We supply small pizzerias and snack bars, and they want to bake without a trained oven hand. We need a countertop electric conveyor pizza oven: raw pizza goes on at one end and comes off baked at the other.

1. Food: pizzas up to 400 mm across, and dishes up to 80 mm high. For flat food the cook must be able to close the mouths to 65 mm or less without tools.
2. Output: at least 15 pizzas of 300 mm an hour at a five-minute bake. Bake time adjustable from 1.5 to 7 minutes.
3. Baking temperature: up to 260 °C. If anything that spreads the heat or cools the oven fails, the heating must go off by itself.
4. Loads: 10 kg of food spread along the belt, and 3 kg set down anywhere on either end.
5. Supply: 208 V single phase, from a NEMA 6-50 outlet on a 50 A breaker.
6. Space: at most 1,700 mm along the counter, 1,100 mm out from the wall and 620 mm high, with 100 mm clear beneath for wiping.
7. Stand: our stands have foot pads at 445 mm across by 553 mm front to back, and can be 30 mm out of level.
8. Mass: at most 125 kg.
9. Cleaning: the conveyor, and whatever sits just above and below the food, must come out with nothing more than a screwdriver.
10. Surfaces that staff brush against, the mouths apart, stay below 65 °C.
11. To be certified to UL 197 and NSF/ANSI 4.
12. Volume and cost: 1,500 a year, at a factory cost of no more than $2,400.

The maker is a sheet-metal shop. It has no deep-drawing press, and will pay for dedicated tooling only on parts used by the thousand.

## Design

**Belt length and speed**

1. **Baking length: 440 mm between the end plugs.** A 300 mm pizza with a 10 mm gap takes 310 mm of belt. Fifteen an hour is 78 mm/min, so a five-minute bake needs at least 388 mm. At 440 mm the output is 440 / 5 × 60 / 310 = 17 an hour. The belt is 457 mm wide, for 400 mm pizzas.

**Getting heat into food of any height**

2. **Hot-air jets, not radiant elements.** Radiant elements would have to clear 80 mm dishes. A 20 mm pizza would then lie 60 mm further from them than a tall dish, and no single setting would suit both. Jets also let one 7.5 kW element serve both sides of the food.

3. **Blowers behind the tunnel, not above it.** The plenum, wool and motor need 131 + 30 + 118 = 279 mm. On top of a roof at 495 mm that makes 774 mm, against the 620 allowed. Behind, the oven reaches 990 mm from the wall. Two 140 mm wheels share the plenum: a Z-shaped divider sends the left one's air to the upper fingers and the right one's to the lower.

4. **Four tapered fingers.** Each has 75 jets of 9.5 mm, 5,300 mm² in all, fed through a window of 146 × 50 mm, about 1.4 times that. The depth falls from 53 to 13 mm at the tip because less air is left to carry, which keeps the jets more even. Drawn nozzles are out without a press. Instead a second plate with 11 mm holes, 12.4 mm away, aims the jets.

5. **Return grille in the rear wall.** Its 330 holes of 9.5 mm give 23,400 mm², a little more than all the jets together. The element lies just behind it.

**Keeping heat in at two open mouths**

6. **Insulated plugs above and below the belt, with a hand-set shutter, the eyebrow, over each mouth.** Four rows of holes set the opening to 95, 82, 70 or 57 mm, held by wing nuts. Steel strips 2 mm thick on the plugs' ends narrow the 2.5 mm gaps there to 0.5 mm. The rear ones sit towards the tunnel, because swinging a plug in takes 20 mm × sin 6° = 2.1 mm of the gap at the rear outer corner.

7. **Wool, then moving air.** There is about 30 mm of wool above, below and behind the tunnel, 20 mm in front and 40 mm in the plugs. Through the roof wool, 0.05 W/mK × 0.31 m² × 200 K / 0.03 m is about 100 W. A rear fan blows room air out through the vents of the control boxes, and under the top cover and out at the front. A thin casing keeps that air off the roof and front wool. At the mouths the roof's and floor's edge flanges have no insulation, and heat the sides of the top cover and bottom tray. Edge strips stand 8 mm off those sides, open above and below for air, with their feet beyond the flanges. The plugs' covers leave that air only 2 mm above the lower strips and 3 mm below the upper ones.

**A conveyor that lifts out**

8. **Chain drive, not a coupling.** The frame has only 2 mm of room towards the front wall, so it can't slide off an in-line coupling. A chain slackens when the idler end is lifted. The 0.4 to 4 rpm gearmotor drives through 25 and 20 teeth, and an 8-tooth belt sprocket moves 101.6 mm a turn. That gives 51 to 508 mm/min, or 8.7 down to 0.9 minutes.

9. **Jam limit: 4 Nm at the motor.** This puts 4 / 0.0253 = 158 N in the chain and about 190 N on the belt. Food and belt drag about 120 N × 0.4 = 48 N.

10. **Belt on 6 mm rods, carried by 8 mm cross rods.** If the worst-placed cross rod takes 30 N at mid-span, the stress is 30 × 469 / 4 / 50.3 = 70 MPa, against 304's proof stress of about 135 MPa at 260 °C. In a 6 mm cross rod it would be 166 MPa.

11. **Fixed shafts in PTFE bushes.** The bushes sit about 240 mm outside the mouths, away from the baking heat. There is no take-up: a worn belt is shortened by one 12.7 mm strand. Until then slack hangs in the run, so the support rods' ends bend down 35° to keep the belt's wires off their cut ends.

**Cutting the heat**

12. **A contactor behind every safeguard.** Its coil runs through a 343 °C high limit, the blower and heat switches, both blowers' centrifugal switches and an air switch on the cooling fan. The contactor still opens the heater lines if the solid-state relay fails closed.

**Weight, stand and cost**

13. **1.2 mm skins.** The top cover's flat top alone weighs 3.9 kg; in 2 mm it would be 6.5 kg. Two 40 × 6 mm bars carry the body to legs on the stand's pads.

14. **304 for the outside and most of what is washed, 430 for the liner and most of the air path.** The cost aim decides this: 430 has no nickel to pay for, and the liner sees mostly dry heat.

**Making, at 1,500 a year**

- Skins, strips, liner, boxes, plugs and trays: laser cut and folded. Bends have an inside radius of one thickness. All that hands reach in cleaning is deburred.
- Front panel, relay door, grille and jet plates: turret punched, with louvres on one side only.
- Plug cleats (12,000 a year) and plug brackets (6,000): progressive die.
- Legs (6,000): zinc die castings. Belt sprockets (15,000): sintered stainless.
- Shafts, feet and bushes: turned. Rods: cut, and bent where needed.
- Bush sleeves: welded into the frame, then reamed in line so that the shafts run true.
- Bought: belt, chain and its sprockets, gearmotor, blowers, fan, element, controls, wool, hinge and fasteners.

**Assembly**

1. Fit edge strips, bars, legs, feet and floor wool to the bottom tray.
2. Weld up the liner, plenum and side walls. Add wool, motor wall, casing and front panel, and screw the body into the tray.
3. Fit blowers, element, probes and controls, then both boxes, gearmotor and bulkhead. Wire up.
4. Close the relay door, rear cover and top cover, which has its edge strips welded on.
5. Slide in the fingers and fit the lower plugs.
6. Slide the finished conveyor in from the left, lower it onto the plugs and fit the chain, the control door, whose controls are wired now, and the chain guard.
7. Add upper plugs, eyebrows, crumb pans and trays. Test.

**Check against the brief**

The model that follows doesn't have one change asked for here yet, resets that are worked from outside; its release waits for them.

1. Food: met by calculation. Belt 457 mm; the opening clears 94 mm over the belt's links and closes to 57 mm, by wing nuts. The 388 mm long tray has room for a 400 mm pizza clear of the belt: 386.8 mm up to its lip and 13.6 mm between belt and tray make 400.4 mm. A 298 mm tray would leave the pizza's last 70 mm on the moving belt. That the belt pushes a pizza right off is to be tested.
2. Output and bake time: met by calculation, 17 an hour and 0.9 to 8.7 minutes.
3. 260 °C and heat cut-off: to be tested. The air switch senses only the cooling fan; the blowers are guarded by their speed.
4. Loads: met by calculation at the belt's cross rods, with 70 MPa against about 135. The plugs under the conveyor and the trays to be tested. 3 kg at the long tray's lip tips the conveyor with 30 N × 0.66 m = 20 Nm; its own weight, about 15 kg × 9.81 × 0.2 m, holds it with 29 Nm. Drawing out the left crumb pan takes 1.5 kg × 9.81 × 0.66 m = 10 Nm off the 29, so the chain must then hold the drive end down, which is to be tested.
5. Supply: met by calculation. An oven runs for hours, so its load counts as continuous and may take 40 A of the breaker's 50 A. With the 7.5 kW element it draws 7,500 / 208 + 2 = 38 A, or just under 40 A if the element is 5% over its rating; with 8.3 kW it would draw 42 A. The element's draw and baking with it are to be tested.
6. Space: met. 1,601 mm long, 990 mm deep, 552 mm high (590 with the feet fully out), 117 mm clear beneath.
7. Stand: met. Legs at 445 × 553 mm, feet with 38 mm of travel.
8. Mass: estimated at 112 kg, to be weighed.
9. Cleaning: met. Wing nuts, and two screws in the chain guard. When hot, the 304 plugs outgrow the 430 liner by up to 475 mm × 240 K × 6.5 × 10⁻⁶/K = 0.7 mm, out of 1 mm left at both ends together; that they don't bind is to be tested.
10. Surfaces: to be tested. The floor's and roof's edge flanges have no insulation, only the edge strips standing off them, and some hot air still leaks through the 0.5 mm left at the plugs' ends.
11. Standards: to be tested. All that hands reach in cleaning is deburred; other raw sheet edges may need dressing. Grease shed by the floor's lips runs down behind the lower edge strips, and must be wiped out of their 8 mm gap. The strips are welded on; if the gap can't be wiped clean enough for NSF/ANSI 4, they must be made to come off.
12. Cost: not costed; parts, labour and tooling must be priced against the $2,400 before release. The 430 liner, plain punched jets, fixed shafts and catalogue controls serve it.

Other trade-offs: a jam relies on the current limit and a 0.3 A breaker, with no slip clutch; that the limit stalls the belt at 4 Nm is still to be tested. The resets are missed: they are inside the boxes, behind interlocked doors, and opened boxes stay partly live, so they must be worked from outside. That takes breakers and a high limit whose buttons reach through the boxes' walls; their types, places and wiring have to be worked out.

design.py (build123d, millimetres) builds the pieces and their assembly, and ends with product, the parts list, where each made piece names the folder of its shop programs. Its other words: bodies: what moves as one, the first standing still; joins: how the copies of a body hold; joints: a tree, each at 0 in the pose drawn; couples: gears, screws, belts and cables; cables: drawn only; order: each copy with the way it comes from, and how far; show: about six seconds of the product at work; in_place: wound, tied or threaded where it sits; carries: the load of its use; yearly: how many are made in a year; spec: the ratings, loads, sizes and flows of such a product. Part 1 of 3:

FILE: design.py
"""Electric conveyor pizza oven, one countertop deck: 7.5 kW, 457 mm wire belt, four air fingers."""
from math import asin, cos, degrees, pi, radians, sin, tan

from build123d import *


# Sheet and screws; every bend has an inside radius of one thickness
T, THIN, THICK = 1.2, 0.8, 2
CLEAR, PILOT, SMALL_STUD, CLINCH = 4.5, 3.2, 5, 5.4  # holes for ST4.2 tapping screws and M4; for M5 clinch studs and M4 clinch nuts
LAP = 15  # spot-welded flanges
PLAY, SLIP = 0.4, 0.3  # clearance of what slides out for cleaning, and of the skins in tray and top

# Body
WIDTH, DEPTH, HEIGHT, SKIRT = 509, 808, 552, 39
SIDE, FRONT, REAR = WIDTH / 2 - T - SLIP, T + SLIP, DEPTH - T - SLIP  # outside of the skins
INNER = SIDE - T
LEG_H, LEG_X, LEG_YS = 117, 222.5, (207, 760)
LEG_TOP_D, LEG_TIP_D, LEG_HEX, FOOT_H, FOOT_HEX = 33, 22, 36, 13, 18
LEG_THREAD, LEG_PITCH, LEG_STUD, LEG_BOSS = 20, 2.5, 50, (56, 85)
FOOT_THREAD, FOOT_PITCH, FOOT_BOSS, FOOT_SHANK, FOOT_NECK_D, FOOT_NECK, FOOT_CHAMFER = 16, 2, 24, 58, 13, 4, 1.5
BAR_W, BAR_T = 40, 6  # leg bars
BAR_TOP = LEG_H + T + BAR_T
MID, TUNNEL = 326, 338  # the tunnel's middle and clear height
FLOOR_Z, ROOF_Z = MID - TUNNEL / 2, MID + TUNNEL / 2
SKIN_Z = 136  # the skins' lower edge, inside the bottom tray
FRONT_Y, FACE_Y = 29, 509  # the tunnel's front and rear walls
DRIP = 9  # the floor's lips over the tray's rim
ROOF_STRIP, FLOOR_STRIP = (531, 42), (131, 24)  # edge strips: the middle's height, the width
STRIP_L, STRIP_FOOT, STRIP_ACCESS = 484, 18, 10  # the top screws pass through the roof's strips
WOOL, FRONT_WOOL, WOOL_W = 30, 20, 488
WALL_TOP, CASING_Y = ROOF_Z + T + WOOL, FRONT_Y - T - FRONT_WOOL - THIN  # the wool casing; cooling air passes outside it
LOUVRE, LOUVRE_PITCH, LOUVRE_ZS = (76, 12, 5), 101.6, (188, 465)
NAMEPLATE, NAMEPLATE_RIM, NAMEPLATE_RECESS, NAMEPLATE_R = (254, 71, 3), 4, 1, 3.5
RIVET_PITCH, RIVET_HOLE = (234, 51), 3.1

# Air path
PLENUM_W, PLENUM_D, DUCT_H, DUCT_D, INLET_D = 440, 131, 150, 60, 115
MOTOR_WALL_Y = FACE_Y + T + PLENUM_D + WOOL
WHEEL_D, WHEEL_W, WHEEL_HOLE = 140, 58, 146
TRACK, TRACK_L, FLANGE_D = 72, 436, 12  # the inner tracks' height from the middle, their length; the finger flange's depth
TRACK_D, FLANGE_H = FLANGE_D + THIN + T + 2 * PLAY, TUNNEL / 2 - TRACK - 2 * PLAY
JET_Z, FINGER_X = 85, PLENUM_W / 4
FINGER_L, FINGER_W, FINGER_LIP, FINGER_ROOT, FINGER_TIP, PLATE_GAP = 470, 150, 9, 68, 28, 14
OUTLET, OUTLET_Z = (146, 50), 41
JETS = [(28 * column, -36 - 6 * column - 29 * row) for column in range(-2, 3) for row in range(15)]
INNER_JET, OUTER_JET = 9.5, 11
TAB, KEY_W, KEY_L = 9, 8, 6  # the outer plate's tab in the track; the inner plate's key
GRILLE_HOLE, GRILLE_PITCH, GRILLE_COUNT = 9.5, (12.5, 11), (33, 10)
HEATER_Y, HEATER_HOLE = 542, (44, 112)

# End plugs and eyebrows
PLUG_X, PLUG_Y, PLUG_L, PLUG_H, PLUG_Z = 264, 256, 507, 112, 125
PLUG_PLAY, PLUG_IN, CLEAT_W, CLEAT_PITCH = 2.5, (PLENUM_W + PLAY) / 2, 20, 340
PLUG_BOX = FACE_Y - FRONT_Y - 2 * PLUG_PLAY, 95, PLUG_X - T - PLUG_IN
PLUG_BOX_Z = PLUG_Z + (PLUG_BOX[1] - PLUG_H) / 2 + 2 * T
PLUG_STRIP, PLUG_STRIP_XS = (15, 90, THICK), (230.5, 242.5)  # narrow the gaps at a plug's rear and front ends, clear of its swing
REST_X, REST_L, REST_HOLE, PLUG_SWING = 243, 10, 7, 6  # a plug's rear pin hooks into the plenum face, and it swings shut onto its stud
STUD_YS, STUD_D, STUD_L, STUD_HOLE, BRACKET_W, BRACKET_PITCH = (17, 478), 6, 16, 8, 20, 44
BRACKET_H = PLUG_X - T - SIDE
OPENING, OPENING_STEP, EYEBROW_H = 95, 12.7, 105

# Conveyor
FRAME_L, FRAME_W, FRAME_Y = 1067, 475, 268.5
BELT_TOP, BELT_W, BELT_PITCH, BELT_WIRE, BELT_BAYS, BELT_TEETH = 298, 457, 12.7, 1.8, 5, 8
BELT_R = BELT_PITCH / 2 / sin(pi / BELT_TEETH)
BELT_RUN, LINK_PROUD = 79, 0.8  # pitches from shaft to shaft; the links over the wires
SHAFT_X, SHAFT_Z = BELT_RUN * BELT_PITCH / 2, BELT_TOP - BELT_WIRE / 2 - BELT_R
BORE, SHAFT_D, SHAFT_CHAMFER, FLAT, FLAT_L = 12, 11.9, 0.5, 5, 12
HUB_D, HUB_L, SET_SCREW, SPROCKET_T = 24, 10, 5, 8
SPROCKET_YS = (-200, -124, -4, 124, 200)  # the second and fourth run beside rows of links and guide the belt
SLEEVE_D, SLEEVE_L, SEAT_D, BUSH_SEAT, BUSH_D, BUSH_L, BUSH_CHAMFER = 20, 16, 16, 15.8, 22, 3.2, 0.4
RAIL_T, RAIL_H = 3, 38
RAIL_Z = MID - PLUG_Z + PLUG_H / 2
ROD_D, ROD_YS, ROD_ANGLE, ROD_R = 6, (-170, 24, 170), 35, 15
TOP_ROD, RETURN_ROD = (890, 38), (580, 18)  # the straight, and the ramps, which end below a slack belt
CROSS_D, CROSS_XS = 8, (-430, -215, 0, 215, 430)
CROSS_Z = BELT_TOP - BELT_WIRE - ROD_D - CROSS_D / 2
LEDGE_Z, LEDGE, ANGLE_X = 235, 16, PLUG_X + 1  # the ledges that carry the crumb pans
PAN_FRONT, PAN_TOP, PAN_PULL = 249, 52, 13
PAN_WALL, PAN_REAR = 19, 9  # the sides keep a drawn pan from tipping; the rear passes under the return rods
PAN_X, PAN_W = (ANGLE_X + FRAME_L / 2) / 2, FRAME_L / 2 - ANGLE_X - 4 * THICK
TRAY_Z, TRAY_LIP, TRAY_SIDE, TRAY_HEEL, SHORT_TRAY, LONG_TRAY = 290, 24, 50, 55, 146, 388
HEEL_W = 10

# Chain drive, ANSI 25
CHAIN_PITCH, CHAIN_LINKS, ROLLER_D, CHAIN_T = 6.35, 54, 3.3, 2.8
SHAFT_TEETH, MOTOR_TEETH, CHAIN_Y, CHAIN_SPAN, CHAIN_ANGLE = 20, 25, 545, 100, 36
MOTOR_Y, MOTOR_SHAFT, MOTOR_FLAT, MOTOR_PITCH = 574, 8, 3.2, 50
MOTOR_X, MOTOR_Z = CHAIN_SPAN * cos(radians(CHAIN_ANGLE)) - SHAFT_X, SHAFT_Z - CHAIN_SPAN * sin(radians(CHAIN_ANGLE))
DRIVE_SHAFT_L = CHAIN_Y + 3 - FRAME_Y + FRAME_W / 2

# Side boxes and controls
BOX_END, BOX_SPLIT, BOX_D, BOX_H, BOX_Y, BOX_Z = 533, 359, 298, 334, 659, 323
DOOR_Y, SEAM = 629, 2
DOOR_L = BOX_END - BOX_SPLIT - SEAM
SEAM_Y, SEAM_L, SEAM_LIP, RELAY_DOOR_PITCH = 663, 254, 14, 240  # the lips and gasket of the top seam; screws
HINGE_W, HINGE_L, KNUCKLES, HINGE_PITCH = 40, 320, 8, (24, 266)
PANEL_ANGLE, PANEL_Z, NOTCH_Z, NOTCH = 30, 318, 371, (5, 22)
GUARD_Y, GUARD_LIFT, KEYHOLE = 512, 8, 9
BULKHEAD_Y, FORK_Z, FORK_W = MOTOR_Y - THICK, 274, 4  # the fork stands between the belt's two runs
CONTROL_U, CONTROLLER_Z, DISPLAY_Z, SWITCH_U, SWITCH_ZS = 68, 418, 345, 161, (458, 401, 344)
DIN_CUTOUT, SWITCH_HOLE, DISPLAY_CUTOUT = 92, 22.5, (49, 23)  # IEC 61554 quarter DIN; IEC 60947-5-1 22 mm
VENT_ZS = (-125, -97, 72, 100, 128)  # rows of vents in both doors
COVER_W, COVER_H, COVER_D, COVER_FLANGE = 445, 355, 57, 28
STAND_OFF_L, STAND_OFF_H, STAND_OFF_END = 174, 250, 986
FAN_D, FAN_H, FAN_FLANGE, FAN_HOLE, FAN_PITCH = 172, 51, 6, 148, 162
GROMMET_Y, GROMMET_Z, GROMMET_HOLE, VENT_HOLE, GLAND_HOLE = 765, 224, 50, 8.5, 32.5
PLATE_H, EAR = 12, 6  # the component plates' height; from a unit's body to its screws
TUBE_D, TUBE_WALL, TUBE_R, TUBE_LEGS = 6, 1, 20, (70, 57, 45)  # air switch tube

X, Y, Z = Vector(1, 0, 0), Vector(0, 1, 0), Vector(0, 0, 1)
BOTH, CUT, FLIP = (-1, 1), Mode.SUBTRACT, Rot(180, 0, 0)
UP, DOWN = (Align.CENTER, Align.CENTER, Align.MIN), (Align.CENTER, Align.CENTER, Align.MAX)


def at(x, y, z, facing, x_dir=None):
    """A place whose z axis faces the given way."""
    return Location(Plane((x, y, z), x_dir or (Y if facing.X else X), facing))


def ear_holes(width, length):
    """A control unit's fixing holes: four on the wide ones, two on the others."""
    return [(x, s * (length / 2 + EAR)) for x in ((-32, 32) if width > 90 else (0,)) for s in BOTH]


def grid(place, x_pitch, y_pitch):
    return [place * Pos(i * x_pitch / 2, j * y_pitch / 2) for i in BOTH for j in BOTH]


# Places of the pieces
BOTTOM_TRAY, TOP_COVER = Pos(0, DEPTH / 2, LEG_H), at(0, DEPTH / 2, HEIGHT, -Z)
LEGS = [Pos(s * LEG_X, y) for y in LEG_YS for s in BOTH]
FLOOR, ROOF, CASING = at(0, DEPTH / 2, FLOOR_Z, -Z), Pos(0, FRONT_Y, ROOF_Z), Pos(0, 0, WALL_TOP)
FRONT_PANEL, FRONT_WALL = Pos(0, FRONT, SKIN_Z), Pos(0, FRONT_Y, FLOOR_Z)
BADGE = at(-99, FRONT, 400, -Y)
ROOF_STRIPS, FLOOR_STRIPS = ([at(s * WIDTH / 2, (FRONT_Y + FACE_Y) / 2, z, s * X) for s in BOTH] for z, _ in (ROOF_STRIP, FLOOR_STRIP))
FACE, PLENUM, MOTOR_WALL = Pos(0, FACE_Y, MID), Pos(0, FACE_Y + T, MID), Pos(0, MOTOR_WALL_Y, MID)
WALLS = {s: Pos(s * SIDE, FACE_Y, MID) for s in BOTH}
HALVES = [FACE, FACE * Rot(0, 180, 0)]  # the lower half of the air path is the upper one, turned over
FINGERS = [half * Pos(s * FINGER_X, 0, JET_Z) for half in HALVES for s in BOTH]
ON_FINGER = at(0, 0, TRACK + PLAY + FLANGE_H / 2 - JET_Z, -Y)  # its flange
MANIFOLD_BACK = Plane((0, -T, FINGER_ROOT), X, (0, -FINGER_L, FINGER_TIP - FINGER_ROOT))
CORNERS = [(s, k) for k in BOTH for s in BOTH]  # lower left, lower right, upper left, upper right
PLUGS = [at(s * PLUG_X, PLUG_Y, MID + k * PLUG_Z, -s * X) for s, k in CORNERS]
PLUG_BOXES = [at(s * PLUG_IN, (FRONT_Y + FACE_Y) / 2, MID + k * PLUG_BOX_Z, s * X) for s, k in CORNERS]
CLEATS = [box * Pos(s * CLEAT_PITCH / 2, 0, T) for box in PLUG_BOXES for s in BOTH]
BRACKETS = [at(s * SIDE, STUD_YS[0], MID + k * PLUG_Z, s * X, Z) for s, k in CORNERS]
EYEBROWS = {s: Pos(s * PLUG_X, PLUG_Y, BELT_TOP + OPENING) for s in BOTH}
EYEBROW_STUDS = [at(s * PLUG_X, y, MID + PLUG_Z, s * X) for y in STUD_YS for s in BOTH]
WING_NUTS = [b * Pos(0, 0, BRACKET_H + T) * Rot(0, 0, 90) for b in BRACKETS[:2]] + [p * Pos(0, 0, T) for p in EYEBROW_STUDS]
PLUG_RESTS = [at(s * REST_X, FACE_Y - PLUG_PLAY, MID + k * PLUG_BOX_Z, Y) for s, k in CORNERS]
PLUG_STRIPS = [at(s * x, y, MID + k * PLUG_BOX_Z, way) for s, k in CORNERS
               for x, y, way in zip(PLUG_STRIP_XS, (FACE_Y - PLUG_PLAY, FRONT_Y + PLUG_PLAY), (Y, -Y))]
CONVEYOR = Pos(0, FRAME_Y)
ENDS = [CONVEYOR * Rot(0, 0, 180), CONVEYOR]  # left, right
SHAFTS = [at(s * SHAFT_X, FRAME_Y, SHAFT_Z, Y, Z) for s in BOTH]  # drive, idler
ON_SHAFT = [Pos(0, 0, y) * (FLIP if y < -SPROCKET_T else Pos()) for y in SPROCKET_YS]
SPROCKETS = [shaft * place for shaft in SHAFTS for place in ON_SHAFT]
BUSHES = [shaft * end * Pos(0, 0, FRAME_W / 2 - SLEEVE_L) for shaft in SHAFTS for end in (FLIP, Pos())]
CHAIN = at(-SHAFT_X, CHAIN_Y, SHAFT_Z, Y, X) * Rot(0, 0, CHAIN_ANGLE)
SHAFT_SPROCKET = at(-SHAFT_X, CHAIN_Y + CHAIN_T / 2, SHAFT_Z, -Y, Z)
MOTOR_SPROCKET = CHAIN * Pos(CHAIN_SPAN, 0, -CHAIN_T / 2)
GEARMOTOR = at(MOTOR_X, MOTOR_Y, MOTOR_Z, -Y)
BOXES = {s: Pos(s * SIDE, BOX_Y, BOX_Z) for s in BOTH}
BOX_L = {-1: BOX_SPLIT - SIDE, 1: BOX_END - T - SIDE}
BOX_FRONT, BOX_FLOOR = BOX_Y - BOX_D / 2, BOX_Z - BOX_H / 2
DOOR, GUARD = Pos(-BOX_END, DOOR_Y, BOX_Z), Pos(-BOX_END - T, GUARD_Y, BOX_FLOOR)
BULKHEAD, HINGE = Pos(-BOX_SPLIT, BULKHEAD_Y, BOX_FLOOR), at(-BOX_SPLIT - SEAM / 2, DEPTH, BOX_Z, Y)
GASKET = at(-BOX_SPLIT, SEAM_Y, BOX_Z + (BOX_H - SEAM_LIP) / 2 - T, -X)
PANEL = Pos(T - BOX_END, DOOR_Y, PANEL_Z)
PANEL_FACE = Pos(T - BOX_END, DOOR_Y) * Rot(0, 0, -PANEL_ANGLE) * at(0, -T, 0, -Y)
CONTROLLER, DISPLAY = (PANEL_FACE * Pos(CONTROL_U, z) for z in (CONTROLLER_Z, DISPLAY_Z))
SWITCHES = [PANEL_FACE * Pos(SWITCH_U, z) for z in SWITCH_ZS]  # blower, heat, conveyor
RELAY_DOOR = at(BOX_END - T, BOX_Y, BOX_Z, X)
COVER = at(0, REAR + COVER_D, FLOOR_Z + COVER_H / 2, -Y)
FAN, TUBE = COVER * Pos(0, 0, T), COVER * Pos(170, -45, T + 1 + TUBE_D / 2)
CLIP = TUBE * Pos(-25, 0)
STAND_OFFS = [at(s * COVER_W / 2, STAND_OFF_END - STAND_OFF_L / 2, COVER.position.Z, s * X) for s in BOTH]
BLOWERS = [at(s * FINGER_X, MOTOR_WALL_Y + THICK, MID, Y) for s in BOTH]
HEATER = at(SIDE, HEATER_Y, MID, X)
PROBES = [at(s * SIDE, HEATER_Y, MID + s * 116, s * X) for s in BOTH]  # control: low at the entrance; limit: high at the exit
GROMMETS = [at(s * (SIDE - T / 2), GROMMET_Y, GROMMET_Z, X) for s in BOTH]
GLAND, VENT = at(464, DEPTH, 391, Y), at(400, 770, BOX_FLOOR, Z)
EARTHS = [  # studs, each with the piece that carries it; the first is the cord's alone
    ("Relay box base", at(464, DEPTH, 330, -Y)), ("Relay box base", at(464, DEPTH, 290, -Y)), ("Relay door", at(BOX_END, 740, BOX_Z, -X)),
    ("Right wall", at(INNER, 788, 180, X)), ("Rear cover", COVER * Pos(-150, 120)), ("Control box base", at(-300, DEPTH, 290, -Y)),
    ("Control door", at(-420, DEPTH, BOX_Z, -Y))]
EARTH_STUDS = [place for _, place in EARTHS]
MAINS_PLUG = Pos(230, 1040)
PLATES = {s: at(s * SIDE, 688, 358, s * X) for s in BOTH}
INTERLOCKS = [at(BOX_END - T - 25, BOX_Y, BOX_FLOOR + T, Z), at(COVER_W / 2 - T, REAR + 25, 450, -X, -Y),
              at(25 - BOX_END, BULKHEAD_Y, 275, Y, -X)]  # right, rear, left; the chain guard presses the left one, and comes off before the door opens

FRONT_LOUVRES = [at(i * LOUVRE_PITCH, 0, z - SKIN_Z, -Y) for z in LOUVRE_ZS for i in range(-2, 3)]
DOOR_LOUVRES = [Pos(s * 60, z, T) for z in VENT_ZS for s in BOTH]

# Bought units on the component plates: side, station, (width, length, height, poles)
UNIT_L, INTERLOCK = 60, (30, 40, 22, 2)
STATIONS = [Pos(u, v, PLATE_H) for u, v in ((-40, -48), (64, -48), (-58, 48), (0, 48), (64, 48))]
UNITS = {name: (PLATES[side] * STATIONS[station], (w, UNIT_L, h, poles)) for name, side, station, w, h, poles in [
    ("High limit", -1, 4, 44, 35, 3), ("Transformer", -1, 0, 96, 85, 2), ("Blower contactor", -1, 1, 45, 86, 3),
    ("Speed control", -1, 2, 71, 40, 3), ("Motor breaker", -1, 3, 18, 65, 1), ("Control breaker", 1, 3, 36, 65, 2),
    ("Solid-state relay", 1, 0, 110, 135, 2), ("Air switch", 1, 1, 56, 45, 2),
    ("Heater contactor", 1, 2, 64, 85, 3), ("Terminal block", 1, 4, 54, 40, 2)]}

# Screws, each placed under its head
TOP_SCREWS = [at(s * WIDTH / 2, y, ROOF_STRIP[0], s * X) for s in BOTH for y in (38, 794)]
TRAY_SCREWS = [at(s * WIDTH / 2, y, SKIN_Z + 10, s * X) for s in BOTH for y in (640, 780)]
BRACKET_SCREWS = [b * Pos(s * BRACKET_PITCH / 2, 0, T) for b in BRACKETS for s in BOTH]
RIVETS = grid(BADGE * Pos(0, 0, NAMEPLATE[2] - NAMEPLATE_RECESS), *RIVET_PITCH)
PLUG_SCREWS = [p * Pos(0, 0, -T) * FLIP for p in CLEATS]
WALL_SCREWS = [at(s * (INNER - THICK), MOTOR_WALL_Y + 13, z, -s * X) for s in BOTH for z in (285, 430)]
CASING_SCREWS = [at(s * 180, MOTOR_WALL_Y + THICK + THIN, WALL_TOP - 10, Y) for s in BOTH]
BLOWER_STUDS = [p for b in BLOWERS for p in grid(b * Pos(0, 0, -THICK), 114, 114)]
BLOWER_NUTS = [p * Pos(0, 0, THICK + 3) for p in BLOWER_STUDS]
HEATER_SCREWS = grid(HEATER * Pos(0, 0, 3), 32, 170)
PROBE_SCREWS = [p * Pos(s * 14, 0, 2) for p in PROBES for s in BOTH]
UNIT_SCREWS = [p * Pos(x, y, 3) for p, size in UNITS.values() for x, y in ear_holes(*size[:2])]
BOX_SCREWS = [p for s in BOTH for p in grid(at(s * (SIDE + T), BOX_Y, BOX_Z, s * X), 150, BOX_H - 40)]
INTERLOCK_NUTS = [p * Pos(x, y, 3) for p in INTERLOCKS for x, y in ear_holes(*INTERLOCK[:2])]
INTERLOCK_SCREWS = [p * Pos(0, 0, -3 - T) * FLIP for p in INTERLOCK_NUTS]
RELAY_DOOR_SCREWS = grid(RELAY_DOOR * Pos(0, 0, T), BOX_D - 20, RELAY_DOOR_PITCH)
DOOR_SCREWS = [at(-BOX_SPLIT - T, BOX_FRONT + 9, z, -X) for z in (331, 417)]
HINGE_SCREWS = grid(HINGE * Pos(0, 0, T), *HINGE_PITCH)
GUARD_SCREWS = [at(-BOX_END - T, DOOR_Y + 13, z, -X) for z in (176, 305)]
GUARD_NUTS = [p * Pos(0, 0, -2 * T) * FLIP for p in GUARD_SCREWS]
BULKHEAD_SCREWS = ([at(-BOX_SPLIT - T, BOX_FRONT + 9, z, -X) for z in (205, 300)]
                   + [GEARMOTOR * Pos(x, y, THICK + T) for x, y in ((48, 28), (-28, -48))])
MOUNT_SCREWS = [at(x, MOTOR_Y + y, BOX_FLOOR, -Z) for x, y in ((-345, 10), (-345, 40), (-295, 25))]
BRACE_SCREWS = [at(-SIDE - THICK, MOTOR_Y - 12, MOTOR_Z + z, -X) for z in (10, 30)]
MOTOR_WASHERS = grid(GEARMOTOR * Pos(0, 0, THICK), MOTOR_PITCH, MOTOR_PITCH)
MOTOR_SCREWS = [p * Pos(0, 0, 0.5) for p in MOTOR_WASHERS]
COVER_SCREWS = grid(COVER * Pos(0, 0, COVER_D - T) * FLIP, COVER_W + COVER_FLANGE + 3, 290)
FAN_SCREWS = [FAN * Pos(0, s * FAN_PITCH / 2, FAN_FLANGE) for s in BOTH]

FAN_NUTS = [COVER * Pos(0, s * FAN_PITCH / 2, -2) * FLIP for s in BOTH]
CLIP_SCREWS = [CLIP * Pos(0, -12, -T - 1 - TUBE_D / 2) * FLIP]
CLIP_NUTS = [p * Pos(0, 0, -T - 1) * FLIP for p in CLIP_SCREWS]
STAND_OFF_SCREWS = [p * Pos(-64, s * 55, THICK) for p in STAND_OFFS for s in BOTH]
DISPLAY_SCREWS = [DISPLAY * Pos(s * 30, 0, 2) for s in BOTH]


def set_screw(thickness, flat):
    """The set screw of a sprocket, with its tip on the shaft's flat."""
    return at(flat + 6, 0, thickness + HUB_L / 2, X)


SET_SCREWS = [*(p * set_screw(SPROCKET_T, FLAT) for p in SPROCKETS), SHAFT_SPROCKET * set_screw(CHAIN_T, FLAT),
              MOTOR_SPROCKET * set_screw(CHAIN_T, MOTOR_FLAT)]
FLATS = [(p * set_screw(SPROCKET_T, FLAT)).position.Z for p in ON_SHAFT]
DRIVE_FLATS = [*FLATS, CHAIN_Y - (CHAIN_T + HUB_L) / 2 - FRAME_Y]


# ---------------------------------------------------------------- features

def block(xs, ys, zs, mode=Mode.ADD):
    """A block between two values on each axis."""
    with Locations(tuple(sum(span) / 2 for span in (xs, ys, zs))):
        Box(*(abs(b - a) for a, b in (xs, ys, zs)), mode=mode)


def both(size):
    return -size / 2, size / 2


def fold(plane, span, *path, t=T):
    """A folded strip, drawn on the plane and extruded over the span. The metal lies left of the path."""
    points = [Vector(p) for p in path]
    lefts = [Z.cross(b - a).normalized() for a, b in zip(points, points[1:])]
    inner = [p + (m + n) * t / (1 + m.dot(n)) for p, m, n in zip(points, lefts[:1] + lefts, lefts + lefts[-1:])]
    with BuildSketch(plane.offset(min(span))) as section:
        Polygon(*points, *inner[::-1], align=None)
        for p, q, m, n in zip(points[1:], inner[1:], lefts, lefts[1:]):
            for corner, radius in zip((p, q) if m.cross(n).Z > 0 else (q, p), (2 * t, t)):
                fillet(section.vertices().sort_by_distance(corner)[0], radius)
    extrude(section.sketch, max(span) - min(span), dir=plane.z_dir)


def hat(plane, span, width, height, foot):
    w = width / 2
    fold(plane, span, (w + foot, T), (w, T), (w, height), (-w, height), (-w, T), (-w - foot, T))

def pan(length, width, depth):
    """A sheet on z = 0, folded up on four sides, with closed corners."""
    for plane, a, b in ((Plane.YZ, length, width / 2), (Plane.XZ, width, length / 2)):
        fold(plane, both(a - 4 * T), (-b, depth), (-b, 0), (b, 0), (b, depth))
        with Locations(plane), Locations(*[(s * (b - T / 2), depth / 2 + T) for s in BOTH]):
            Box(T, depth - 2 * T, a - 2 * T - 0.3)


def lip(middle, inward, toward, length, width, t=T):
    """A flange turned off an edge, between two bend reliefs."""
    plane = Plane(middle, inward, inward.cross(toward))
    with Locations(plane):
        Box(3 * t, t, length + 2 * t, align=(Align.MIN, Align.MIN, Align.CENTER), mode=CUT)
    fold(plane, both(length), (0, width), (0, 0), (4 * t, 0), t=t)


def holes(own_place, places, d, reach=12):
    """Holes for what stands at these places, in the piece that stands at own_place."""
    with Locations([own_place.inverse() * p for p in places]):
        Cylinder(d / 2, 2 * reach, mode=CUT)


def windows(own_place, places, width, height, reach=12):
    with Locations([own_place.inverse() * p for p in places]):
        Box(width, height, 2 * reach, mode=CUT)


def louvres(places):
    """Hoods that open downward; each place lies on the sheet's outer face."""
    length, width, height = LOUVRE
    for sink, mode in ((0, Mode.ADD), (T, CUT)):
        with Locations([p * Pos(0, 0, -sink) for p in places]):
            Wedge(length, height, width, height, width, length - height, width, rotation=(90, 0, 0),
                  align=(Align.CENTER, Align.MIN, Align.CENTER), mode=mode)


def disc(d, start, end, mode=Mode.ADD):
    with Locations((0, 0, (start + end) / 2)):
        Cylinder(d / 2, abs(end - start), mode=mode)


def hexagon(across_flats, start, end):
    with BuildSketch(Plane.XY.offset(start)) as outline:
        RegularPolygon(across_flats / 2, 6, major_radius=False)
    extrude(outline.sketch, end - start)


def posts(places, d=6):
    """Screw terminals, each ending at its place."""
    with Locations(places):
        Cylinder(d / 2, 5, align=DOWN)


# ---------------------------------------------------------------- body

def make_bottom_tray():
    with BuildPart() as tray:
        pan(WIDTH, DEPTH, FLOOR_Z - T - LEG_H)
        holes(BOTTOM_TRAY, [p * Pos(0, 0, LEG_H) for p in LEGS], LEG_THREAD + 1)
        holes(BOTTOM_TRAY, TRAY_SCREWS, CLEAR)
    return tray.part


def make_leg_bar():  # carries the body's weight to the legs
    with BuildPart() as bar:
        Box(2 * INNER, BAR_W, BAR_T, align=UP)
        with GridLocations(2 * LEG_X, 0, 2, 1):
            Hole(LEG_THREAD / 2)
    return bar.part


def make_leg():
    length, top, wall, flange = LEG_H - FOOT_H, LEG_BOSS[1], 2.5, 3
    with BuildPart() as leg:
        Cone(LEG_TIP_D / 2, LEG_TOP_D / 2, length - flange, align=UP)
        hexagon(LEG_HEX, length - flange, length)
        with Locations((0, 0, top)):  # cored
            Cone(LEG_TOP_D / 2 - wall - 1, LEG_TOP_D / 2 - wall, length - top, align=UP, mode=CUT)
        fillet(leg.edges().filter_by_position(Axis.Z, top, top), 1.5)
        disc(LEG_THREAD, *LEG_BOSS, CUT)
        disc(LEG_THREAD - LEG_PITCH, FOOT_BOSS, top, CUT)
        with Locations((0, 0, FOOT_BOSS)):
            Cone(FOOT_THREAD / 2, (LEG_THREAD - LEG_PITCH) / 2, 0.45, align=DOWN, mode=CUT)
        Hole(FOOT_THREAD / 2)
    return leg.part


def make_foot():
    with BuildPart() as foot:
        hexagon(FOOT_HEX, 0, FOOT_H)
        disc(FOOT_NECK_D, FOOT_H, FOOT_H + FOOT_NECK)
        disc(FOOT_THREAD, FOOT_H + FOOT_NECK, FOOT_H + FOOT_SHANK)
        chamfer(foot.edges().sort_by(Axis.Z)[-1], FOOT_CHAMFER)
    return foot.part


def make_top_cover():
    with BuildPart() as cover:
        pan(WIDTH, DEPTH, SKIRT)
        holes(TOP_COVER, TOP_SCREWS, CLEAR)
    return cover.part


def make_edge_strip(place, width):  # stands off a side that the liner's edge heats; air rises behind it
    with BuildPart() as strip:
        hat(Plane.XZ, both(width), STRIP_L, PLUG_X - WIDTH / 2, STRIP_FOOT)
        holes(place, TOP_SCREWS, STRIP_ACCESS)
    return strip.part


def make_front_panel():
    with BuildPart() as panel:
        fold(Plane.XY, (0, WALL_TOP - SKIN_Z), (-SIDE, FRONT_Y - FRONT), (-SIDE, 0), (SIDE, 0), (SIDE, FRONT_Y - FRONT))
        louvres(FRONT_LOUVRES)
        holes(FRONT_PANEL, BRACKET_SCREWS, CLEAR)
        holes(FRONT_PANEL, RIVETS, RIVET_HOLE)
    return panel.part


def make_nameplate():
    length, height, thickness = NAMEPLATE
    with BuildPart() as plate:
        Box(length, height, thickness, align=UP)
        with BuildSketch(Plane.XY.offset(thickness)):
            RectangleRounded(length - 2 * NAMEPLATE_RIM, height - 2 * NAMEPLATE_RIM, NAMEPLATE_R)
        extrude(amount=-NAMEPLATE_RECESS, mode=CUT)
        holes(BADGE, RIVETS, RIVET_HOLE)
    return plate.part


def make_floor():  # at the tunnel's mouths it lies on the tray's rim, and sheds grease outside it
    w, front, rear = WIDTH / 2 + 2 * T, FRONT_Y + 0.5 - DEPTH / 2, FACE_Y - 0.5 - DEPTH / 2
    with BuildPart() as floor:
        pan(2 * INNER, REAR - FRONT - 2 * T, FLOOR_Z - BAR_TOP)
        for s in BOTH:
            block((s * (INNER - 3 * T), s * w), (T - front, -T - rear), (0, SKIRT), CUT)
        fold(Plane.XZ, (front, rear), (-w, DRIP), (-w, 0), (w, 0), (w, DRIP))
        holes(FLOOR, TRAY_SCREWS, PILOT)
    return floor.part


def make_front_wall():  # the wool casing tucks in behind its lip
    lip_y = CASING_Y - SLIP - T - FRONT_Y
    with BuildPart() as wall:
        fold(Plane.XY, (2 * T, WALL_TOP - FLOOR_Z), (INNER, 4 - FRONT_Y), (INNER, 0), (-INNER, 0), (-INNER, 4 - FRONT_Y))
        fold(Plane.YZ, both(2 * INNER - 8 * T), (lip_y, 10), (lip_y, 0), (0, 0), (0, LAP))
        holes(FRONT_WALL, BRACKET_SCREWS, PILOT)
    return wall.part


def make_roof():
    side_h = HEIGHT - 3 * T - ROOF_Z
    with BuildPart() as roof:
        fold(Plane.YZ, both(2 * SIDE - 4 * T), (0, WALL_TOP - ROOF_Z), (0, 0), (MOTOR_WALL_Y - FRONT_Y, 0))
        fold(Plane.XZ, (-2 * T, FRONT_Y - FACE_Y + 0.5), (-SIDE, side_h), (-SIDE, 0), (SIDE, 0), (SIDE, side_h))
        holes(ROOF, TOP_SCREWS, PILOT)
    return roof.part


def make_wool_casing():  # shuts the roof and front wool off from the cooling air
    rear = MOTOR_WALL_Y + THICK + THIN
    with BuildPart() as casing:
        fold(Plane.YZ, both(2 * (INNER - T - SLIP)), (FACE_Y, THIN), (CASING_Y, THIN), (CASING_Y, FLOOR_Z + 2 * T - WALL_TOP), t=THIN)
        block(both(2 * (INNER - SLIP)), (FRONT_Y, rear), (0, THIN))
        lip((0, rear, THIN), -Y, -Z, WOOL_W, 18, THIN)
        holes(CASING, CASING_SCREWS, CLEAR)
    return casing.part


def make_side_wall(side):
    rear, place = REAR - FACE_Y, WALLS[side]
    with BuildPart() as wall:
        path = [(0, 0), (0, rear), (-side * 53, rear)]
        fold(Plane.XY, (SKIN_Z - MID, HEIGHT - 3 * T - MID), *path[::side])
        holes(place, TOP_SCREWS + WALL_SCREWS + BOX_SCREWS + BRACE_SCREWS + PROBE_SCREWS + HEATER_SCREWS + COVER_SCREWS, PILOT)
        holes(place, TRAY_SCREWS, CLEAR)
        holes(place, PROBES, 6)
        holes(place, EARTH_STUDS, SMALL_STUD)
        holes(place, GROMMETS, GROMMET_HOLE)
        windows(place, [p * Pos(-50, 0) for p in GROMMETS], 34, 64)  # cooling air to the box
        windows(place, [HEATER], *HEATER_HOLE)
    return wall.part


def make_motor_wall():
    with BuildPart() as wall:
        fold(Plane.XY, (FLOOR_Z - MID, WALL_TOP - T - MID), (-INNER, 20), (-INNER, 0), (INNER, 0), (INNER, 20), t=THICK)
        holes(MOTOR_WALL, BLOWERS, WHEEL_HOLE)
        holes(MOTOR_WALL, BLOWER_STUDS, SMALL_STUD)
        holes(MOTOR_WALL, WALL_SCREWS, CLEAR)
        holes(MOTOR_WALL, CASING_SCREWS, PILOT)
    return wall.part


def make_rear_cover():
    w = COVER_W / 2
    with BuildPart() as cover:
        pan(COVER_W, COVER_H, COVER_D - 2 * T)
        for s in BOTH:
            path = [(s * (w + COVER_FLANGE), COVER_D - T), (s * w, COVER_D - T), (s * w, COVER_D - LAP)]
            fold(Plane.XZ, both(COVER_H - 2 * T - 0.3), *path[::-s])
        Hole(FAN_HOLE / 2)
        holes(COVER, COVER_SCREWS + FAN_SCREWS + CLIP_SCREWS + INTERLOCK_SCREWS, CLEAR)
        holes(COVER, STAND_OFF_SCREWS, PILOT)
        holes(COVER, EARTH_STUDS, SMALL_STUD)
    return cover.part


def make_stand_off():  # keeps the fan clear of the kitchen wall
    h = STAND_OFF_H / 2
    with BuildPart() as channel:
        fold(Plane.YZ, (-30, STAND_OFF_L / 2), (h, -20), (h, THICK), (-h, THICK), (-h, -20), t=THICK)
        Box(STAND_OFF_L, 160, THICK, align=UP)  # its tongue lies on the rear cover
        holes(STAND_OFFS[0], STAND_OFF_SCREWS, CLEAR)
    return channel.part


# ---------------------------------------------------------------- air path

def make_plenum_face():
    with BuildPart() as face:
        fold(Plane.XY, both(TUNNEL), (-INNER, 12), (-INNER, 0), (INNER, 0), (INNER, 12))
        windows(FACE, [p * at(0, 0, OUTLET_Z, Y) for p in FINGERS], *OUTLET)
        Box(PLENUM_W - 20, LAP, 2 * TRACK - 30, mode=CUT)
        holes(FACE, [Pos(0, 0, (REST_HOLE - STUD_D) / 2) * p for p in PLUG_RESTS], REST_HOLE)
    return face.part


def grille_holes():
    (dx, dz), (columns, rows) = GRILLE_PITCH, GRILLE_COUNT
    return [((i - (columns - 0.5) / 2 + j % 2 / 2) * dx, (j - (rows - 1) / 2) * dz) for j in range(rows) for i in range(columns)]


def make_grille():  # the return air inlet; its edges are the inner finger tracks
    with BuildPart() as grille:
        hat(Plane.ZY, both(TRACK_L), 2 * TRACK, TRACK_D, 10)
        with BuildSketch(Plane.XZ), Locations(grille_holes()):
            Circle(GRILLE_HOLE / 2)
        extrude(amount=-TRACK_D, mode=CUT)
    return grille.part


def make_track():
    with BuildPart() as track:
        fold(Plane.YZ, both(TRACK_L), (0, -12), (0, 0), (-LAP, 0))
    return track.part


def make_return_duct():  # holds the element
    with BuildPart() as duct:
        hat(Plane.ZY, both(PLENUM_W), DUCT_H, DUCT_D, LAP)
        with Locations(*[at(s * FINGER_X, DUCT_D, 0, Y) for s in BOTH]):
            Hole(INLET_D / 2, LAP)
    return duct.part


def make_divider():  # the left wheel feeds the upper fingers, the right one the lower
    w, h = PLENUM_W / 2 - T, DUCT_H / 2 - 2 * T
    with BuildPart() as divider:
        fold(Plane.XZ, (0, DUCT_D + T - PLENUM_D), (-w, -h - T), (0, -h - T), (0, h), (w, h))
    return divider.part


def make_plenum():
    with BuildPart() as plenum:
        hat(Plane.XY, both(TUNNEL), PLENUM_W + 2 * T, PLENUM_D, 18)
        holes(PLENUM, BLOWERS, WHEEL_HOLE, reach=40)
        holes(PLENUM, PROBES, 6, reach=40)
        windows(PLENUM, [HEATER], *HEATER_HOLE, reach=40)
    return plenum.part


def make_finger_flange():  # slides in the tracks
    with BuildPart() as flange:
        pan(2 * FINGER_X - PLAY, FLANGE_H, FLANGE_D)
        windows(ON_FINGER, [at(0, 0, OUTLET_Z, Y)], *OUTLET)
    return flange.part


def make_manifold():
    w = FINGER_W / 2
    with BuildPart() as manifold:
        fold(MANIFOLD_BACK, (-LAP, FINGER_L + LAP), (w, -FINGER_ROOT), (w, 0), (-w, 0), (-w, -FINGER_ROOT), t=THIN)
        block(both(FINGER_W), (-FINGER_L, -T), (PLATE_GAP + 2 * THIN, FINGER_ROOT), Mode.INTERSECT)
        for s in BOTH:
            path = [(s * (w - THIN), PLATE_GAP + 5), (s * (w - THIN), PLATE_GAP), (s * (w + FINGER_LIP), PLATE_GAP)]
            fold(Plane.XZ, (T, FINGER_L), *path[::s], t=THIN)
    return manifold.part


def make_inner_plate():  # forms the jets; its key lets the outer plate go home one way only
    w = FINGER_W / 2 + FINGER_LIP
    with BuildPart() as plate:
        fold(Plane.XZ, (T, FINGER_L - THIN), (w, THIN), (w, PLATE_GAP), (-w, PLATE_GAP), (-w, THIN), t=THIN)
        block(both(KEY_W), (THIN - FINGER_L, THIN - FINGER_L - KEY_L), (PLATE_GAP - THIN, PLATE_GAP))
        with Locations(JETS):
            Hole(INNER_JET / 2)
    return plate.part


def make_outer_plate():  # slides over the manifold's lips; unless it is home, its tab's foot butts the track's end
    w, h = FINGER_W / 2 + FINGER_LIP + 2 * THIN, PLATE_GAP + 2 * THIN + PLAY
    root, tip = TRACK_D - T - PLAY, FINGER_L + THIN + PLAY
    with BuildPart() as plate:
        fold(Plane.XZ, (root + THIN, tip - 2 * THIN), (6 - w, h), (-w, h), (-w, 0), (w, 0), (w, h), (w - 6, h), t=THIN)
        fold(Plane.YZ, both(2 * w - 4 * THIN), (-tip, FINGER_TIP), (-tip, 0), (-root, 0), (-root, -TAB), (-T - THIN, -TAB), t=THIN)
        with Locations(at(0, -tip, PLATE_GAP - THIN / 2, -Y)):  # takes the inner plate's key
            Hole(OUTER_JET / 2, T)
        with Locations(JETS):
            Hole(OUTER_JET / 2)
    return plate.part


def make_air_tube():  # takes the fan's pressure to the air switch
    a, b, c = TUBE_LEGS
    with BuildPart() as tube:
        with BuildLine():
            FilletPolyline((0, 0, 0), (-a, 0, 0), (-a, 0, b), (-a - c, 0, b), radius=TUBE_R)
        with BuildSketch(Plane.YZ):
            Circle(TUBE_D / 2)
            Circle(TUBE_D / 2 - TUBE_WALL, mode=CUT)
        sweep()
    return tube.part


# ---------------------------------------------------------------- tunnel ends

def make_plug_cover():
    with BuildPart() as cover:
        pan(PLUG_L, PLUG_H, PLUG_X - WIDTH / 2)
        block((PLUG_L / 2 - 2 * T, PLUG_L), both(PLUG_H), (0, LAP), CUT)  # the box closes the rear end
        with BuildSketch(), Locations((STUD_YS[0] - PLUG_Y, 0)):
            SlotCenterToCenter(2, STUD_HOLE)
        extrude(amount=T, mode=CUT)
    return cover.part


def make_plug_box():  # its rim lies on the cover and shuts the wool in
    with BuildPart() as box:
        pan(*PLUG_BOX)
        holes(PLUG_BOXES[0], PLUG_SCREWS, CLEAR)
    return box.part


def make_plug_cleat():  # welded into the cover; the box is screwed to it
    height = PLUG_X - 3 * T - PLUG_IN
    with BuildPart() as cleat:
        fold(Plane.XZ, both(CLEAT_W), (-9, 0), (11, 0), (11, height), (26, height))
        Hole(PILOT / 2, T)
    return cleat.part

def make_plug_bracket():
    with BuildPart() as bracket:
        hat(Plane.XZ, both(BRACKET_W), 24, BRACKET_H, 18)
        holes(BRACKETS[0], BRACKET_SCREWS, CLEAR)
    return bracket.part


def make_eyebrow(side):
    front = -PLUG_L / 2 - T - 0.3
    with BuildPart() as eyebrow:
        path = [(side * (WIDTH / 2 - PLUG_X), front), (side * T, front), (side * T, PLUG_L / 2)]
        fold(Plane.XY, (0, EYEBROW_H), *path[::side])
        holes(EYEBROWS[side], [Pos(0, 0, k * OPENING_STEP) * p for p in EYEBROW_STUDS for k in range(4)], STUD_HOLE, reach=4)
    return eyebrow.part


# ---------------------------------------------------------------- conveyor

def make_rail():
    with BuildPart() as rail:
        with BuildSketch():
            Rectangle(FRAME_L - 2 * THICK, RAIL_H, align=(Align.CENTER, Align.MIN))
            with Locations(*[(s * SHAFT_X, SHAFT_Z - RAIL_Z) for s in BOTH]):
                Circle(SLEEVE_D / 2 + 0.1, mode=CUT)
            with Locations(*[(x, CROSS_Z - RAIL_Z) for x in CROSS_XS]):
                Circle(CROSS_D / 2 + 0.1, mode=CUT)
            with Locations((0, 15)), GridLocations(40, 0, 9, 1):  # return air
                SlotOverall(30, 12, mode=CUT)
            with Locations((BOX_SPLIT, 0)):  # drops into the bulkhead's fork
                RectangleRounded(10, 2 * (FORK_Z - RAIL_Z), 1.5, mode=CUT)
        extrude(amount=RAIL_T)
    return rail.part


def make_end_channel():
    with BuildPart() as channel:
        fold(Plane.XZ, both(FRAME_W), (-LEDGE, -THICK), (0, -THICK), (0, TRAY_Z - T - LEDGE_Z), t=THICK)
    return channel.part


def make_locating_angle():  # the chain draws the left one against the lower plug's face
    rise = RAIL_Z - LEDGE_Z
    with BuildPart() as angle:
        fold(Plane.XZ, both(FRAME_W), (LEDGE - 3, rise), (0, rise), (0, -THICK), (LEDGE, -THICK), t=THICK)
    return angle.part

def make_cross_rod():
    with BuildPart() as rod:
        Cylinder(CROSS_D / 2, FRAME_W)
    return rod.part


def make_support_rod(length, ramp_length):
    ramp = Vector(ramp_length, 0, 0).rotate(Axis.Y, ROD_ANGLE) + X * length / 2
    with BuildPart() as rod:
        with BuildLine() as path:
            FilletPolyline((-ramp.X, 0, ramp.Z), -X * length / 2, X * length / 2, ramp, radius=ROD_R)
        with BuildSketch(path.wire() ^ 0):
            Circle(ROD_D / 2)
        sweep()
    return rod.part


def make_bush_sleeve():  # welded into the rail, then reamed
    return make_pin(SLEEVE_D, 0, SLEEVE_L, SEAT_D)


def make_bush():  # free to swell in its sleeve, and shut in between sleeve and sprocket
    with BuildPart() as bush:
        disc(BUSH_D, -BUSH_L, 0)
        disc(BUSH_SEAT, 0, SLEEVE_L)
        chamfer(bush.edges().sort_by(Axis.Z)[-1], BUSH_CHAMFER)
        Hole(BORE / 2)
    return bush.part


def make_shaft(length, flats):
    with BuildPart() as shaft:
        disc(SHAFT_D, -FRAME_W / 2, length - FRAME_W / 2)
        chamfer(shaft.edges().filter_by(GeomType.CIRCLE), SHAFT_CHAMFER)
        with Locations(*[(FLAT + BORE / 2, 0, z) for z in flats]):
            Box(BORE, BORE, FLAT_L, mode=CUT)
    return shaft.part


def make_sprocket(teeth, radius, seat, thickness, bore):
    with BuildSketch() as gap:
        Polygon((-2 * seat, 0), (3, -(3 + 2 * seat) * tan(pi / 6)), (3, (3 + 2 * seat) * tan(pi / 6)), align=None)
        fillet(gap.vertices().sort_by(Axis.X)[0], seat)
    with BuildPart() as sprocket:
        with BuildSketch():
            Circle(radius + 1.6)
            with PolarLocations(radius, teeth):
                add(gap.sketch, mode=CUT)
        extrude(amount=thickness)
        disc(HUB_D, thickness, thickness + HUB_L)
        Hole(bore / 2)
        with Locations(at(0, 0, thickness + HUB_L / 2, X)):
            Cylinder(SET_SCREW / 2, HUB_D, align=UP, mode=CUT)
    return sprocket.part


def make_belt_sprocket():
    return make_sprocket(BELT_TEETH, BELT_R, BELT_WIRE / 2 + 0.03, SPROCKET_T, BORE)


def make_crumb_pan():
    with BuildPart() as crumb_pan:
        w, rear = PAN_W / 2, FRAME_W - T
        fold(Plane.XZ, (-T, 2 * T - rear), (-w, PAN_WALL), (-w, 0), (w, 0), (w, PAN_WALL))
        fold(Plane.YZ, both(PAN_FRONT), (-PAN_PULL, PAN_TOP + 9), (-PAN_PULL, PAN_TOP - T), (-T, PAN_TOP - T), (-T, 0),
             (rear, 0), (rear, PAN_REAR))
    return crumb_pan.part


def make_tray(length):
    w, hook = FRAME_W / 2, THICK + T
    with BuildPart() as tray:
        fold(Plane.XZ, both(FRAME_W - 4 * T), (T, -T), (length, -T), (length, TRAY_LIP))
        fillet(tray.edges().filter_by(Axis.X).group_by(Axis.Z)[-1], 5)
        fold(Plane.XZ, both(FRAME_W - 2 * RAIL_T - 1), (-hook, -14), (-hook, -T), (2 * T, -T))
        fold(Plane.YZ, (0, length - 2 * T), (w, -TRAY_SIDE), (w, 0), (-w, 0), (-w, -TRAY_SIDE))
        with BuildSketch(Plane.XZ):
            Polygon((TRAY_HEEL, -TRAY_SIDE), (length - 2 * T, -TRAY_SIDE), (length - 2 * T, -4 * T), align=None)
        extrude(amount=w, both=True, mode=CUT)
        for s in BOTH:  # the heels bear on the end channel
            lip(((TRAY_HEEL - T) / 2, s * w, -TRAY_SIDE), Z, -s * Y, TRAY_HEEL - T, HEEL_W)
    return tray.part


# ---------------------------------------------------------------- side boxes

def make_box_hood(side):
    a, b, end = BOX_D / 2, BOX_H / 2, side * BOX_L[side]
    with BuildPart() as hood:
        fold(Plane.YZ, (0, end), (a, b), (-a, b), (-a, -b))
        lip((0, -7, b), side * X, -Z, BOX_D - 24, 30)  # bedded on the wall in silicone, which isn't drawn
        block((0, side * 2 * T), (-a, 5 - a), (b - 2 * T, b), CUT)
        if side < 0:
            lip((end, -a, 0), X, Y, BOX_H - 70, 18)
            lip((end, SEAM_Y - BOX_Y, b), X, -Z, SEAM_L, SEAM_LIP)
        else:
            for s in BOTH:  # the element draws out between them
                lip((end, -a, s * RELAY_DOOR_PITCH / 2), -X, Y, 24, 18)
        holes(BOXES[side], BOX_SCREWS, CLEAR)
        holes(BOXES[side], RELAY_DOOR_SCREWS + DOOR_SCREWS + BULKHEAD_SCREWS, PILOT)
    return hood.part


def make_box_base(side):
    a, b, end = BOX_D / 2, BOX_H / 2, side * BOX_L[side]
    with BuildPart() as base:
        fold(Plane.YZ, (0, end), (T - a, LAP - b), (T - a, -b), (a, -b), (a, b - T), (a - LAP, b - T))
        lip((0, 0, -b), side * X, Z, BOX_D - 100, 30)
        if side > 0:
            lip((end, a, 0), -X, -Y, BOX_H - 70, 18)
            holes(BOXES[side], [GLAND], GLAND_HOLE)
            holes(BOXES[side], [VENT], VENT_HOLE)
        holes(BOXES[side], EARTH_STUDS, SMALL_STUD)
        holes(BOXES[side], BOX_SCREWS + INTERLOCK_SCREWS + MOUNT_SCREWS, CLEAR, reach=4)
        holes(BOXES[side], RELAY_DOOR_SCREWS + HINGE_SCREWS, PILOT, reach=4)
    return base.part


def make_relay_door():
    with BuildPart() as door:
        Box(BOX_D, BOX_H, T, align=UP)
        louvres(DOOR_LOUVRES)
        holes(RELAY_DOOR, RELAY_DOOR_SCREWS, CLEAR)
        holes(RELAY_DOOR, EARTH_STUDS, SMALL_STUD)
    return door.part


def make_control_door():
    b, rear, slope = BOX_H / 2, DEPTH - DOOR_Y, tan(radians(PANEL_ANGLE))
    with BuildPart() as door:
        fold(Plane.XZ, (0, 2 * T - rear), (DOOR_L, b), (0, b), (0, -b), (DOOR_L, -b))
        fold(Plane.XY, both(BOX_H - 4 * T), (DOOR_L, rear), (0, rear), (0, rear - LAP))
        with BuildSketch(Plane.XY.offset(b - T)):  # the top reaches over the slanted panel
            Polygon((2 * T, -T * slope), (DOOR_L, (T - DOOR_L) * slope), (DOOR_L, rear - T - 0.2), (2 * T, rear - T - 0.2), align=None)
        extrude(amount=T)
        lip((DOOR_L, SEAM_Y - DOOR_Y, b), -X, -Z, SEAM_L, SEAM_LIP)
        with BuildSketch(Plane.XZ.offset(-rear)), Locations(*[(DOOR_L / 2, z) for z in VENT_ZS]):
            SlotOverall(110, 6)  # vents
        extrude(amount=T, mode=CUT)
        holes(DOOR, HINGE_SCREWS, PILOT)
        holes(DOOR, GUARD_SCREWS, CLINCH)
        holes(DOOR, EARTH_STUDS, SMALL_STUD)
    return door.part


def make_control_panel():
    reach = BOX_END - BOX_SPLIT - T
    with BuildPart() as panel:
        fold(Plane.XY, (0, BOX_FLOOR + BOX_H - PANEL_Z), (reach, BOX_FRONT - DOOR_Y),
             (reach, -reach * tan(radians(PANEL_ANGLE))), (0, 0))
        windows(PANEL, [CONTROLLER], DIN_CUTOUT, DIN_CUTOUT)
        windows(PANEL, [DISPLAY], *DISPLAY_CUTOUT)
        holes(PANEL, SWITCHES, SWITCH_HOLE)
        holes(PANEL, DISPLAY_SCREWS, 2.2)
        holes(PANEL, DOOR_SCREWS, CLEAR, reach=4)
        windows(PANEL, [at(-BOX_SPLIT, BOX_FRONT + NOTCH[0] / 2, NOTCH_Z, X)], *NOTCH)
    return panel.part


def make_chain_guard():  # hangs on two keyholes, and lifts off them in front of the panel
    height, depth, length = PANEL_Z - BOX_FLOOR - 0.5, DOOR_Y - GUARD_Y - 1, BOX_END - BOX_SPLIT
    with BuildPart() as guard:
        fold(Plane.YZ, (2 * T, length - T), (depth, height), (0, height), (0, 0), (BULKHEAD_Y - GUARD_Y - 2 * T, 0))
        fold(Plane.XY, (2 * T, height - 2 * T), (0, depth + 24), (0, 0), (LAP, 0))
        for z, end in ((0, BULKHEAD_Y - GUARD_Y - 2 * T), (height - T, depth)):
            block((T + 0.2, LAP), (2 * T, end), (z, z + T))
        with BuildSketch(Plane.XY.offset(height)):  # the top follows the slanted panel
            Polygon((T, depth), (length, depth - (length - T) * tan(radians(PANEL_ANGLE))), (length, depth), align=None)
        extrude(amount=-T, mode=CUT)
        with BuildSketch(Plane.XZ), Locations((BOX_END - SHAFT_X + length / 2, SHAFT_Z - GUARD_LIFT / 2 - BOX_FLOOR)):
            SlotCenterToCenter(length, BORE + GUARD_LIFT + 4)  # passes the drive shaft
        extrude(amount=-T, mode=CUT)
        for screw in GUARD_SCREWS:
            with BuildSketch(GUARD.inverse() * Pos(0, 0, -GUARD_LIFT) * screw):  # the eye lies below the screw
                Circle(KEYHOLE / 2)
                SlotCenterPoint((0, -GUARD_LIFT / 2), (0, 0), CLEAR)
            extrude(amount=-T, mode=CUT)
    return guard.part


def make_drive_bulkhead():  # walls the chain off from all wiring when the guard is off
    left, low, top = BOX_SPLIT - BOX_END + T + 1, T + 1, PANEL_Z - BOX_FLOOR - 2.5
    front, rear = BOX_FRONT - BULKHEAD_Y, DOOR_Y + 3 - BULKHEAD_Y
    split = left + (DOOR_Y - BULKHEAD_Y) / tan(radians(PANEL_ANGLE))  # where the panel crosses it
    rail_y, slot = FRAME_Y + (FRAME_W - RAIL_T) / 2 - BULKHEAD_Y, RAIL_T / 2 + SLIP
    with BuildPart() as bulkhead:
        fold(Plane.XY, (low + 2 * T, top - 2 * T), (left, rear), (left, -T), (-T, -T), (-T, front))
        fold(Plane.YZ, (left + 2 * T, -2 * T), (-T, LAP), (-T, low), (rear, low))
        fold(Plane.YZ, (left + 2 * T, split), (rear, top), (-T, top), (-T, top - LAP))
        fold(Plane.YZ, (split + T, -2 * T), (0, top - LAP), (0, top), (front + LAP, top))
        block((split, split + T), (-T, 0), (top - 3 * T, top), CUT)
        with BuildSketch(Plane.YZ), Locations((rail_y, FORK_Z - BOX_FLOOR)):  # the fork takes the rear rail, and keeps the sprockets in line
            Polygon((-slot - FORK_W, -6), (front - rail_y, -6), (front - rail_y, 7), (slot + 2, 7), (slot, 3), (slot, -1),
                    (-slot, -1), (-slot, 3), (-slot - 2.5, 7), (-slot - FORK_W, 7), align=None)
        extrude(amount=-T)
        windows(BULKHEAD, [GEARMOTOR], MOTOR_PITCH + 20, MOTOR_PITCH + 14)
        holes(BULKHEAD, BULKHEAD_SCREWS + INTERLOCK_SCREWS, CLEAR, reach=4)
        holes(BULKHEAD, [INTERLOCKS[2] * at(25, 0, INTERLOCK[2] / 2, X)], 9)
    return bulkhead.part
